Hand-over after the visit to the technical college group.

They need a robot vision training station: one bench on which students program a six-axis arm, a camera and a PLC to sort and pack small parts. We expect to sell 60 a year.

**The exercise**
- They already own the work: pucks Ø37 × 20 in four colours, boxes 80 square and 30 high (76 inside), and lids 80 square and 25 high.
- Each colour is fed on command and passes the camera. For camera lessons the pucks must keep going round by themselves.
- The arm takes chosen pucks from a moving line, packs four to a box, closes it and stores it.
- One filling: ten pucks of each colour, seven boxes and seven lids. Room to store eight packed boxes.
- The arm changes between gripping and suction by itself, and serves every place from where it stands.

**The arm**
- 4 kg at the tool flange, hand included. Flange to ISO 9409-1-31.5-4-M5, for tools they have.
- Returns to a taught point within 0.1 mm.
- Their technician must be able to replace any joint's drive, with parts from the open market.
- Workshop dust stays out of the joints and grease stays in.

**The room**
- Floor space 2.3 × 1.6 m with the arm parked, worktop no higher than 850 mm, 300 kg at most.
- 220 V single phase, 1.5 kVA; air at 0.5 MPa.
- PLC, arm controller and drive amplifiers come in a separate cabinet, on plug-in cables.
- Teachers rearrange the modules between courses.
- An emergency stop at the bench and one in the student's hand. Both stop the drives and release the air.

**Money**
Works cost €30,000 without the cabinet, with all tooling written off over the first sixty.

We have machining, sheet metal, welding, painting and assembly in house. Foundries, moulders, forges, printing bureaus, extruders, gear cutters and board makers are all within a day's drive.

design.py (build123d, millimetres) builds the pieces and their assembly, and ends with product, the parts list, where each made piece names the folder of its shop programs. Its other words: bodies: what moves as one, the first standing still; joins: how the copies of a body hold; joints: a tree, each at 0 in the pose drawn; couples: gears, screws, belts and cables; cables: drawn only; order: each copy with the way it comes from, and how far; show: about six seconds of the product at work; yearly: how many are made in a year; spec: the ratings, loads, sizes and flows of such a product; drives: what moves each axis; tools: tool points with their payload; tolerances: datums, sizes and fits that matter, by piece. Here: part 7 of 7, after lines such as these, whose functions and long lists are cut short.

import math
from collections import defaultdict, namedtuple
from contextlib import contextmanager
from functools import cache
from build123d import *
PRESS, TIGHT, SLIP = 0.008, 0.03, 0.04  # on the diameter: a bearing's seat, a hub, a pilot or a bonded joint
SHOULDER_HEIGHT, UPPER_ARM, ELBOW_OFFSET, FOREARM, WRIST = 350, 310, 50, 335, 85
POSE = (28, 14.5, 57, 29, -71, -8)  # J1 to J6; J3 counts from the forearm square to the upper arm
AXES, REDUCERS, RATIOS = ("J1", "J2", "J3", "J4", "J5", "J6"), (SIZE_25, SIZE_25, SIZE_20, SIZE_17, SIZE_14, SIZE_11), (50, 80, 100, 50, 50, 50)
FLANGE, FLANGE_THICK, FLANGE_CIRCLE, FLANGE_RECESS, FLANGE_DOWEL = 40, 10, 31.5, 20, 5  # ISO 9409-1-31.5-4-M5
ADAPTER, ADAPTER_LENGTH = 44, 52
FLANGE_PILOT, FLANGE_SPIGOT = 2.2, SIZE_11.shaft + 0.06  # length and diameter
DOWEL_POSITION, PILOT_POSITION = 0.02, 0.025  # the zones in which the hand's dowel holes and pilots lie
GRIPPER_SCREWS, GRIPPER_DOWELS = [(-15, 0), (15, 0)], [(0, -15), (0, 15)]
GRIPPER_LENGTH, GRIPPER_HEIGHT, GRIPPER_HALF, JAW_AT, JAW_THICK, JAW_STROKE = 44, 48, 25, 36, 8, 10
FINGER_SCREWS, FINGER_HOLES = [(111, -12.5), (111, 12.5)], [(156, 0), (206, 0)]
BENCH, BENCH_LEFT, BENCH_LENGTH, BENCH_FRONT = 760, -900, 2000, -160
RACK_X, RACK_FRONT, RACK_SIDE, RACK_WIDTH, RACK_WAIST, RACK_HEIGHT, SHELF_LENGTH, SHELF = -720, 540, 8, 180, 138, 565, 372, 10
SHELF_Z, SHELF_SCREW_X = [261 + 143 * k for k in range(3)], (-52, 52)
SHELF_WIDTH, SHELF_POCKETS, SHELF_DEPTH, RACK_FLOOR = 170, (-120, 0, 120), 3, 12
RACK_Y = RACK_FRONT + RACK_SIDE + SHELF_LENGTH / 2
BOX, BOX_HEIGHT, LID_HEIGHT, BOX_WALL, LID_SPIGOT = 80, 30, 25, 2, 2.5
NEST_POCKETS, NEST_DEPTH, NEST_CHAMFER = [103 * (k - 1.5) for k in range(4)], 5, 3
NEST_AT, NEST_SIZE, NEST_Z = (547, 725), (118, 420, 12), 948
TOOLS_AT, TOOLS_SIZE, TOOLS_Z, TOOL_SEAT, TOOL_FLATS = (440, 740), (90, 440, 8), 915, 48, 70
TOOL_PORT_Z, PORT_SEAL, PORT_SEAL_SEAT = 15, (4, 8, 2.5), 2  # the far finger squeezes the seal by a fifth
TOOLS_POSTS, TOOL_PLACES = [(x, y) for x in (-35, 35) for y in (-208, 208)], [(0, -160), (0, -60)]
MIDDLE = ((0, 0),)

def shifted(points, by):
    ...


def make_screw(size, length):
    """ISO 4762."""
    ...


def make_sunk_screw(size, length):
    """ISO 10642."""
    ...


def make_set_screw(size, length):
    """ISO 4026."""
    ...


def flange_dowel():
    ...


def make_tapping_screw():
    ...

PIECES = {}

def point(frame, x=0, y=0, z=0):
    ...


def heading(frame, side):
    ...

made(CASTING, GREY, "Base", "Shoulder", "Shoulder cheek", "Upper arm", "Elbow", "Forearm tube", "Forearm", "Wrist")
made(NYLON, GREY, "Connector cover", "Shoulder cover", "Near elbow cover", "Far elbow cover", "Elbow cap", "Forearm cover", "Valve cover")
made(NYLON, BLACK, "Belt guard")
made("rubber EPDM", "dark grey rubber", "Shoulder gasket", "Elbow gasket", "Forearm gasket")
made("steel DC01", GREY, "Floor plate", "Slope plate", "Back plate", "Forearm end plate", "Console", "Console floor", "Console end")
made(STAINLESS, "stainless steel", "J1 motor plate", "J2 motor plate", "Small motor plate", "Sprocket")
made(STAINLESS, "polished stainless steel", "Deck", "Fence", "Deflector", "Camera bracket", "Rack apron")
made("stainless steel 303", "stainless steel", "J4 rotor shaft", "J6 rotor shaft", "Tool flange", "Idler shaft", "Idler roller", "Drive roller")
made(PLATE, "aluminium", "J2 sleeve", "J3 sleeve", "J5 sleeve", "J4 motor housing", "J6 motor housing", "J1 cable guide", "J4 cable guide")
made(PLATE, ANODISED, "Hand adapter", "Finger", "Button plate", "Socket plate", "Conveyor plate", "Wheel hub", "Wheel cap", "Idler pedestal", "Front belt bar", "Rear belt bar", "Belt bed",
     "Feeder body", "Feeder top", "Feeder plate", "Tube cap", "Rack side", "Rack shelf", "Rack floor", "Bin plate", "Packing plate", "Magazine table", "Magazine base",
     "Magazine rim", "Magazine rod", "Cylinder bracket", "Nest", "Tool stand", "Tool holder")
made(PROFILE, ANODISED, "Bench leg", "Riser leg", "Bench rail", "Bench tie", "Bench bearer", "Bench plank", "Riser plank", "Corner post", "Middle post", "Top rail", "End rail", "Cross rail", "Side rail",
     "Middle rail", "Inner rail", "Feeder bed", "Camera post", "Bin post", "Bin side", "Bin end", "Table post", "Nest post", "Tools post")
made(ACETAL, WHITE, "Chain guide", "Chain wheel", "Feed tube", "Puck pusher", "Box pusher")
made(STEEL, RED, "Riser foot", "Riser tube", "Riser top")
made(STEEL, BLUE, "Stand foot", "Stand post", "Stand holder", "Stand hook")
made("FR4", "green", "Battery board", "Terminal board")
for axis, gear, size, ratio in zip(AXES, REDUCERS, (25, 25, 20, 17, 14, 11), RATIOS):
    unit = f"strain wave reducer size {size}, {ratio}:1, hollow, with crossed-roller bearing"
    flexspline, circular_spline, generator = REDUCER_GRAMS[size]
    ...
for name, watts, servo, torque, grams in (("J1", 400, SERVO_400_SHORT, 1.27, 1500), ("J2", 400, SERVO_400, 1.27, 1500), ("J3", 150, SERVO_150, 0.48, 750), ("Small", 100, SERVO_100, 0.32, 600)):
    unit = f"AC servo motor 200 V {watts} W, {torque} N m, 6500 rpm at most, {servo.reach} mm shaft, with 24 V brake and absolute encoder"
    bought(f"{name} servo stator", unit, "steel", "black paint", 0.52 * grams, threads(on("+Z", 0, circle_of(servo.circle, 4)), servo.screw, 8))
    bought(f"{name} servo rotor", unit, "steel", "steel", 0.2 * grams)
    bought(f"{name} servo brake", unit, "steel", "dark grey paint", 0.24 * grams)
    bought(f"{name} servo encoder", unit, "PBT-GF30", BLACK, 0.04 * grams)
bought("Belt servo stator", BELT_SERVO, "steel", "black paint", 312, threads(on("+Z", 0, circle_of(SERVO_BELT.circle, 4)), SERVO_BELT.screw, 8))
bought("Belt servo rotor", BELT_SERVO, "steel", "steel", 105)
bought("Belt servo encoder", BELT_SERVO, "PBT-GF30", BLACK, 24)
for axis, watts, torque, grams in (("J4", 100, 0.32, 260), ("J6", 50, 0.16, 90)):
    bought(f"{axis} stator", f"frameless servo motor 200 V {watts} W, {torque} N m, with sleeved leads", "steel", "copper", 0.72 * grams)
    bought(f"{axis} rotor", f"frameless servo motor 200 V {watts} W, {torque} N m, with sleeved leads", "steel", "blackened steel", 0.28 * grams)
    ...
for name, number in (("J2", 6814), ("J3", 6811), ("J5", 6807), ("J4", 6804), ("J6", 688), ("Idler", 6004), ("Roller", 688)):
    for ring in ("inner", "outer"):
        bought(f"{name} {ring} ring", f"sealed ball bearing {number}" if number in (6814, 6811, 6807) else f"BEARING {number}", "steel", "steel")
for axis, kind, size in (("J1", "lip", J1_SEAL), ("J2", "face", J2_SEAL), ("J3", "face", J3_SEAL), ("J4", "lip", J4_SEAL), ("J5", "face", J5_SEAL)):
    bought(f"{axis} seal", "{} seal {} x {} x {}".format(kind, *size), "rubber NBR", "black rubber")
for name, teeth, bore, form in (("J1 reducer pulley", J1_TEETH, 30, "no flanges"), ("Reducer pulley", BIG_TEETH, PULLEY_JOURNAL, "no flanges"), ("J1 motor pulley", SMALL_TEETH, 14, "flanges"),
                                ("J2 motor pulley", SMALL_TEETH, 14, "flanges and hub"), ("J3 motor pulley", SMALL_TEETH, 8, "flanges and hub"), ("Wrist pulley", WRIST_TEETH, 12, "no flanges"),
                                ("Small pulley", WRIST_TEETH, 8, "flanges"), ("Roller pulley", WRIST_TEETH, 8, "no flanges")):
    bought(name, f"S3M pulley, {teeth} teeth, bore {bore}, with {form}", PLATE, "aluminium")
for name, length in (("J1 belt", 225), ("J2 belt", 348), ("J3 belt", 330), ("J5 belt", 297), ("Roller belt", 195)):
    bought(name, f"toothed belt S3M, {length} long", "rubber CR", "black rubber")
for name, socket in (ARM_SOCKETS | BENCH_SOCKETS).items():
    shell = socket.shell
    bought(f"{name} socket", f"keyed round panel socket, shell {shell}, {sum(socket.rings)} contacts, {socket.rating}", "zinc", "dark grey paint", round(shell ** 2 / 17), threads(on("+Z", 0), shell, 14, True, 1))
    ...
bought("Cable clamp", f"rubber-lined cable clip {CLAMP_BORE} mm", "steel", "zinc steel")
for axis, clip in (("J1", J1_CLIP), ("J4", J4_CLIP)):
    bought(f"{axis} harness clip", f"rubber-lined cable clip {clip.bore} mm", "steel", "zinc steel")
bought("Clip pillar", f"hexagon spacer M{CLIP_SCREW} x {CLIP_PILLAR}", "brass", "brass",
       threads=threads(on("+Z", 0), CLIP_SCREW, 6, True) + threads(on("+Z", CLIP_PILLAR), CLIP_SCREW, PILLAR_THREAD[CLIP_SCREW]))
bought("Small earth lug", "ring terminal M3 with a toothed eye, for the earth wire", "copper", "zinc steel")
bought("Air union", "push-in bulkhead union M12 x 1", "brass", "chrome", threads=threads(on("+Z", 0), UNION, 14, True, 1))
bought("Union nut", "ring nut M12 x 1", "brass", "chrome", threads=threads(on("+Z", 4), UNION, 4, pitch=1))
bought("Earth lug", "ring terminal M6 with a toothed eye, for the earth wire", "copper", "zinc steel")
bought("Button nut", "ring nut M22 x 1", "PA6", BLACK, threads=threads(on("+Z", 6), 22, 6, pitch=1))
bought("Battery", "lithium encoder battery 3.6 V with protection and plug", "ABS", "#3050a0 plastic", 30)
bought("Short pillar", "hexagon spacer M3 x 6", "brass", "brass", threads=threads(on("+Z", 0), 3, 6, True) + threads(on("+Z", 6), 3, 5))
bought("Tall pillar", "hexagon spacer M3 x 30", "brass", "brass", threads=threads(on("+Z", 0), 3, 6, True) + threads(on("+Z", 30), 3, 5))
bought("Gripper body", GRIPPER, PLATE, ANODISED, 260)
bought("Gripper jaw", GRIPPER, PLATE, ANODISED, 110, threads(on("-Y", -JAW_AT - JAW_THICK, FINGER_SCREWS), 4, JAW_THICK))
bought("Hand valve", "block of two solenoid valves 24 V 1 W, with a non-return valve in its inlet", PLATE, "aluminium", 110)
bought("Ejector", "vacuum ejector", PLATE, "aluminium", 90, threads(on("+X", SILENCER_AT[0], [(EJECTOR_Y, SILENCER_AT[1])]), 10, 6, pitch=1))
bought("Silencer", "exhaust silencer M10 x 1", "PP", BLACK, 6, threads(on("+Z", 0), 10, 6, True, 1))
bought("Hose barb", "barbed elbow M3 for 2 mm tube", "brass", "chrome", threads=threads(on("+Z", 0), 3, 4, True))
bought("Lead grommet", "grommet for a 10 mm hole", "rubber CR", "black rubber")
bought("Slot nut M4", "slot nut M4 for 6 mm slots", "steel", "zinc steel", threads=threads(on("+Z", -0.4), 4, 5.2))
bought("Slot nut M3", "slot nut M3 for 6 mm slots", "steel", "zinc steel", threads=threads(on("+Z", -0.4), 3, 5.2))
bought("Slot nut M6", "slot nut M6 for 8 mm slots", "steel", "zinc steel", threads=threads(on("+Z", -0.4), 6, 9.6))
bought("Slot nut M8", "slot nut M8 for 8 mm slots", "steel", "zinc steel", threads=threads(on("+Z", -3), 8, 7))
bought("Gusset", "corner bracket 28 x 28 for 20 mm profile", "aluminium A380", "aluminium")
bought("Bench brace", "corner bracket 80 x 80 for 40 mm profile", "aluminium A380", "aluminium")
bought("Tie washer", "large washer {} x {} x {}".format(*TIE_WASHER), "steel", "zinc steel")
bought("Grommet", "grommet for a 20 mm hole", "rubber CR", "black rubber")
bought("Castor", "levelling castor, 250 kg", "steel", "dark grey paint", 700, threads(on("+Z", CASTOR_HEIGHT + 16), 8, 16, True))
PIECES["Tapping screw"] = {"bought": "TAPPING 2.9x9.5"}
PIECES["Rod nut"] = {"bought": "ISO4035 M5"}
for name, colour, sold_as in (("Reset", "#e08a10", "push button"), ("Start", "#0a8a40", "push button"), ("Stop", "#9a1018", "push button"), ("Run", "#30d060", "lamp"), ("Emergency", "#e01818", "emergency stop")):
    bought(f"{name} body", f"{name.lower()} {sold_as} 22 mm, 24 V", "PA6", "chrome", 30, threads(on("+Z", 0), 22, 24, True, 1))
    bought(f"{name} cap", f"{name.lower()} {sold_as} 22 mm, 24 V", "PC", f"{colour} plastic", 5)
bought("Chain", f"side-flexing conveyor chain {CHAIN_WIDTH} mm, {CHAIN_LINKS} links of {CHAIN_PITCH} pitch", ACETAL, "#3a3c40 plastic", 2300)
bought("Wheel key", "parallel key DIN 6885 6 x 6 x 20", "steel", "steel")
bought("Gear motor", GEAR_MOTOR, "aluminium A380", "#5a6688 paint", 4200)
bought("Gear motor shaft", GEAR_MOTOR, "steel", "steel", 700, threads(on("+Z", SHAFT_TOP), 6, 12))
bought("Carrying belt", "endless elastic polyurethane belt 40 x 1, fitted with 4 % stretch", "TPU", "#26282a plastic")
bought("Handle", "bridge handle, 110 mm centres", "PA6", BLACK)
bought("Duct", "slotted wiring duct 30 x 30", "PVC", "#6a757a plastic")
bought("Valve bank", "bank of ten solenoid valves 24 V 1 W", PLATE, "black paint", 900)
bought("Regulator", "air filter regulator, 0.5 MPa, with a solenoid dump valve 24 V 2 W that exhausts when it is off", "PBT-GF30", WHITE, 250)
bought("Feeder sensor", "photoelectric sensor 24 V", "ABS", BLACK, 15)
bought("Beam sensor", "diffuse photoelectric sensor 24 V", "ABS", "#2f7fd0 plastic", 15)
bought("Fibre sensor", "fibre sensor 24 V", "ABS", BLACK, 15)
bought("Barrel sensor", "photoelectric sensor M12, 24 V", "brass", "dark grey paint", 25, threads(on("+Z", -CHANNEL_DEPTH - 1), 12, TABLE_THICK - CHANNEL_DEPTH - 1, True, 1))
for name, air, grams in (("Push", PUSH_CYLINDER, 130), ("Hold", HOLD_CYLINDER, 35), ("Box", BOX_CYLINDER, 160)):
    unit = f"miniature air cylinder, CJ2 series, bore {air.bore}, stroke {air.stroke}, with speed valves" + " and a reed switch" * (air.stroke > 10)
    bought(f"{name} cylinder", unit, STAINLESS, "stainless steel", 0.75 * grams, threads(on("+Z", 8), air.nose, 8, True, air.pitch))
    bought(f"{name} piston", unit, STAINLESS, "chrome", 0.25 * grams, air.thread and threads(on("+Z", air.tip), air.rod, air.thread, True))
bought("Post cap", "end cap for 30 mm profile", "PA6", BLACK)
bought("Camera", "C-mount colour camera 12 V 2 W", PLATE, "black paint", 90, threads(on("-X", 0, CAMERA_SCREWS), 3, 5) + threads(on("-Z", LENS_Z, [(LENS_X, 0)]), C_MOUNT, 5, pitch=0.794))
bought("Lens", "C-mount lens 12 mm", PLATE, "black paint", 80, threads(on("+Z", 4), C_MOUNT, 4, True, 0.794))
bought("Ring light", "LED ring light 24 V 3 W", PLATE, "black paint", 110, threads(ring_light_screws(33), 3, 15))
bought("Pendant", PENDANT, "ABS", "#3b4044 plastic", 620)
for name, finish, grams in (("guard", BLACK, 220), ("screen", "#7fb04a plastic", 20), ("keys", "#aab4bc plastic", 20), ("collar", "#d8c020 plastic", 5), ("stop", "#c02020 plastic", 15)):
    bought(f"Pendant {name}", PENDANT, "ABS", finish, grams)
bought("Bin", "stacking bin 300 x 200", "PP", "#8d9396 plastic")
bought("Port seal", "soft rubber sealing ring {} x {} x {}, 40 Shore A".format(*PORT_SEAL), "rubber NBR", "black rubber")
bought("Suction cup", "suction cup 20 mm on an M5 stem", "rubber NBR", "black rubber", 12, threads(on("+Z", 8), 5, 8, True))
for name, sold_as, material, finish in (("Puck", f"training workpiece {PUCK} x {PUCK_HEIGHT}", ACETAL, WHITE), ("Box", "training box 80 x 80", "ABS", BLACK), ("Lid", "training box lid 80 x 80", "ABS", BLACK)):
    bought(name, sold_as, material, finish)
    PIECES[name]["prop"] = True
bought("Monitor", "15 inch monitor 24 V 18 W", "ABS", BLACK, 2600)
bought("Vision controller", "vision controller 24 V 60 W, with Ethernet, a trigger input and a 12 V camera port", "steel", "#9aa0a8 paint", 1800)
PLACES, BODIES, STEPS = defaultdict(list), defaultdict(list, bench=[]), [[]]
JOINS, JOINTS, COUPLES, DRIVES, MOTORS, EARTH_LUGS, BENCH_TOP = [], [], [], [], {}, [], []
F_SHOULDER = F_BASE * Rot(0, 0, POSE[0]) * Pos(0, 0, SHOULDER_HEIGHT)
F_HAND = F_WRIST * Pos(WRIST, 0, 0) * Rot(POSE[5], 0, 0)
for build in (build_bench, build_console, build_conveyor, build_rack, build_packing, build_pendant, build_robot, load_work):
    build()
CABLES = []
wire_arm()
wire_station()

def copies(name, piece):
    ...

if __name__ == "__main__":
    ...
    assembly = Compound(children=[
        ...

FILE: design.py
        *copies("Screw M8x50", make_screw(8, 50)),  # Screw M8x50
        *copies("Screw M8x60", make_screw(8, 60)),  # Screw M8x60
        *copies("Set screw M3x3", make_set_screw(3, 3)),  # Set screw M3x3
        *copies("Set screw M4x10", make_set_screw(4, 10)),  # Set screw M4x10
        *copies("Sunk screw M3x25", make_sunk_screw(3, 25)),  # Sunk screw M3x25
        *copies("Sunk screw M4x10", make_sunk_screw(4, 10)),  # Sunk screw M4x10

        *copies("Sunk screw M4x12", make_sunk_screw(4, 12)),  # Sunk screw M4x12
        *copies("Sunk screw M4x16", make_sunk_screw(4, 16)),  # Sunk screw M4x16
        *copies("Sunk screw M5x20", make_sunk_screw(5, 20)),  # Sunk screw M5x20
        *copies("Sunk screw M5x25", make_sunk_screw(5, 25)),  # Sunk screw M5x25
        *copies("Sunk screw M6x16", make_sunk_screw(6, 16)),  # Sunk screw M6x16
        *copies("Sunk screw M8x25", make_sunk_screw(8, 25)),  # Sunk screw M8x25
        *copies("Tapping screw", make_tapping_screw()),  # Tapping screw
    ])


def reach(x, y, z, yaw, pitch):
    hand = Pos(x, y, z) * Rot(0, 0, yaw) * Rot(0, pitch, 0)
    wrist = (hand * Pos(-WRIST - FINGER_HOLES[1][0], 0, 0)).position - F_SHOULDER.position
    span, forearm = wrist.length, math.hypot(FOREARM, ELBOW_OFFSET)
    j1 = math.degrees(math.atan2(wrist.Y, wrist.X))
    j2 = math.degrees(math.acos(wrist.Z / span) - math.acos((UPPER_ARM ** 2 + span ** 2 - forearm ** 2) / (2 * UPPER_ARM * span)))
    j3 = math.degrees(math.asin((UPPER_ARM ** 2 + forearm ** 2 - span ** 2) / (2 * UPPER_ARM * forearm)) + math.atan2(ELBOW_OFFSET, FOREARM))
    turn = (Rot(0, 0, j1) * Rot(0, j2 + j3, 0)).inverse() * hand
    ahead, left, up = heading(turn, "+X")
    j4, j5 = math.degrees(math.atan(-left / up)), -math.copysign(math.degrees(math.acos(ahead)), up)
    _, across, over = heading((Rot(j4, 0, 0) * Rot(0, j5, 0)).inverse() * turn, "+Y")
    return [round(angle - drawn, 3) for angle, drawn in zip((j1, j2, j3, j4, j5, math.degrees(math.atan2(over, across))), POSE)]


CARRY_PITCH, CARRY_BACK, CARRY_HEIGHT = 30, 14, 32  # the hand dips alike at nest and rack, so that the box stays level


def at_tool(lift):
    return reach(*shifted(TOOL_PLACES, TOOLS_AT)[1], TOOLS_Z + TOOL_PORT_Z + lift, 0, 90)


def at_nest(lift):
    return reach(NEST_AT[0] - CARRY_BACK, NEST_AT[1] + NEST_POCKETS[2], NEST_Z - NEST_DEPTH + CARRY_HEIGHT + lift, 0, CARRY_PITCH)


def at_rack(lift, out=0):
    return reach(RACK_X + 30 + CARRY_BACK + out, RACK_Y, BENCH + SHELF_Z[0] + SHELF / 2 - SHELF_DEPTH + CARRY_HEIGHT + lift, 180, CARRY_PITCH)


ON_TOOL, ON_BOX = (JAW_AT + JAW_THICK - width / 2 for width in (TOOL_FLATS, BOX))
CYCLE = ((at_tool(200), 0, 0.9), (at_tool(50), 0, 0.3), (at_tool(25), 0, 0.1), (at_tool(0), 0, 0.15), (at_tool(0), ON_TOOL, 0.2), (at_tool(0), 0, 0.2), (at_tool(25), 0, 0.1), (at_tool(50), 0, 0.1),
         (at_tool(150), 0, 0.2), (at_nest(150), 0, 0.6), (at_nest(0), 0, 0.35), (at_nest(0), ON_BOX, 0.2), (at_nest(250), ON_BOX, 0.45), (at_rack(200, 150), ON_BOX, 1), (at_rack(15, 150), ON_BOX, 0.35),
         (at_rack(15), ON_BOX, 0.35), (at_rack(0), ON_BOX, 0.15), (at_rack(0), 0, 0.2), (at_rack(15, 150), 0, 0.3), (at_rack(400, 200), 0, 0.4), ((0,) * 6, 0, 1))


def show():
    moves, clock = [], 0
    for pose, grip, seconds in CYCLE:
        clock += seconds
        moves.append({"move": {**dict(zip(AXES, pose)), "near finger": grip, "far finger": grip, "chain wheel": round(60 * clock), "belt roller": round(900 * clock)}, "seconds": seconds})
    return moves


def located(z, points, diameter, zone=DOWEL_POSITION):
    return [{"at": point(Pos(x, y, z)), "d": diameter, "position": zone} for x, y in points]


TOLERANCES = {
    "Tool flange": {"datums": [[FLANGE / 2 - 2, 0, 0], [FLANGE_RECESS / 2, 0, -2]],
                    "features": [*located(-2, flange_dowel(), FLANGE_DOWEL), *located(-2, MIDDLE, FLANGE_RECESS, PILOT_POSITION), *located(-FLANGE_THICK - 1, MIDDLE, FLANGE_SPIGOT, PILOT_POSITION)]},
    "Hand adapter": {"datums": [[ADAPTER / 2 - 2, 0, 0], [(FLANGE_RECESS - SLIP) / 2, 0, -2]],
                     "features": [*located(2, flange_dowel(), FLANGE_DOWEL), *located(-2, MIDDLE, FLANGE_RECESS - SLIP, PILOT_POSITION), *located(ADAPTER_LENGTH - 2, GRIPPER_DOWELS, 4)]},
}

product = {
    "name": "Robot vision training station",
    "yearly": 60,
    "pieces": {name: PIECES[name] for name in PLACES},
    "bodies": BODIES,
    "joins": JOINS,
    "joints": JOINTS,
    "couples": COUPLES,
    "drives": DRIVES,
    "tools": [{"on": "Tool flange-1", "at": point(F_HAND), "payload_kg": 4}],
    "tolerances": TOLERANCES,
    "cables": CABLES,
    "order": STEPS[0],
    "show": show(),
    "spec": {"grams": 260000, "volts": 220, "watts": 1500, "mates": [["Tool flange-1", f"PCD {FLANGE_CIRCLE}"]],
             # A suction tool's passage, from its cup to its port; it works 0.6 bar below the room's pressure
             "flows": [{"of": "air", "bar": 0.6, "in": point(PLACES["Suction cup"][0], z=-30), "out": point(PLACES["Port seal"][0], z=-1), "bore": 1.5}]},
}
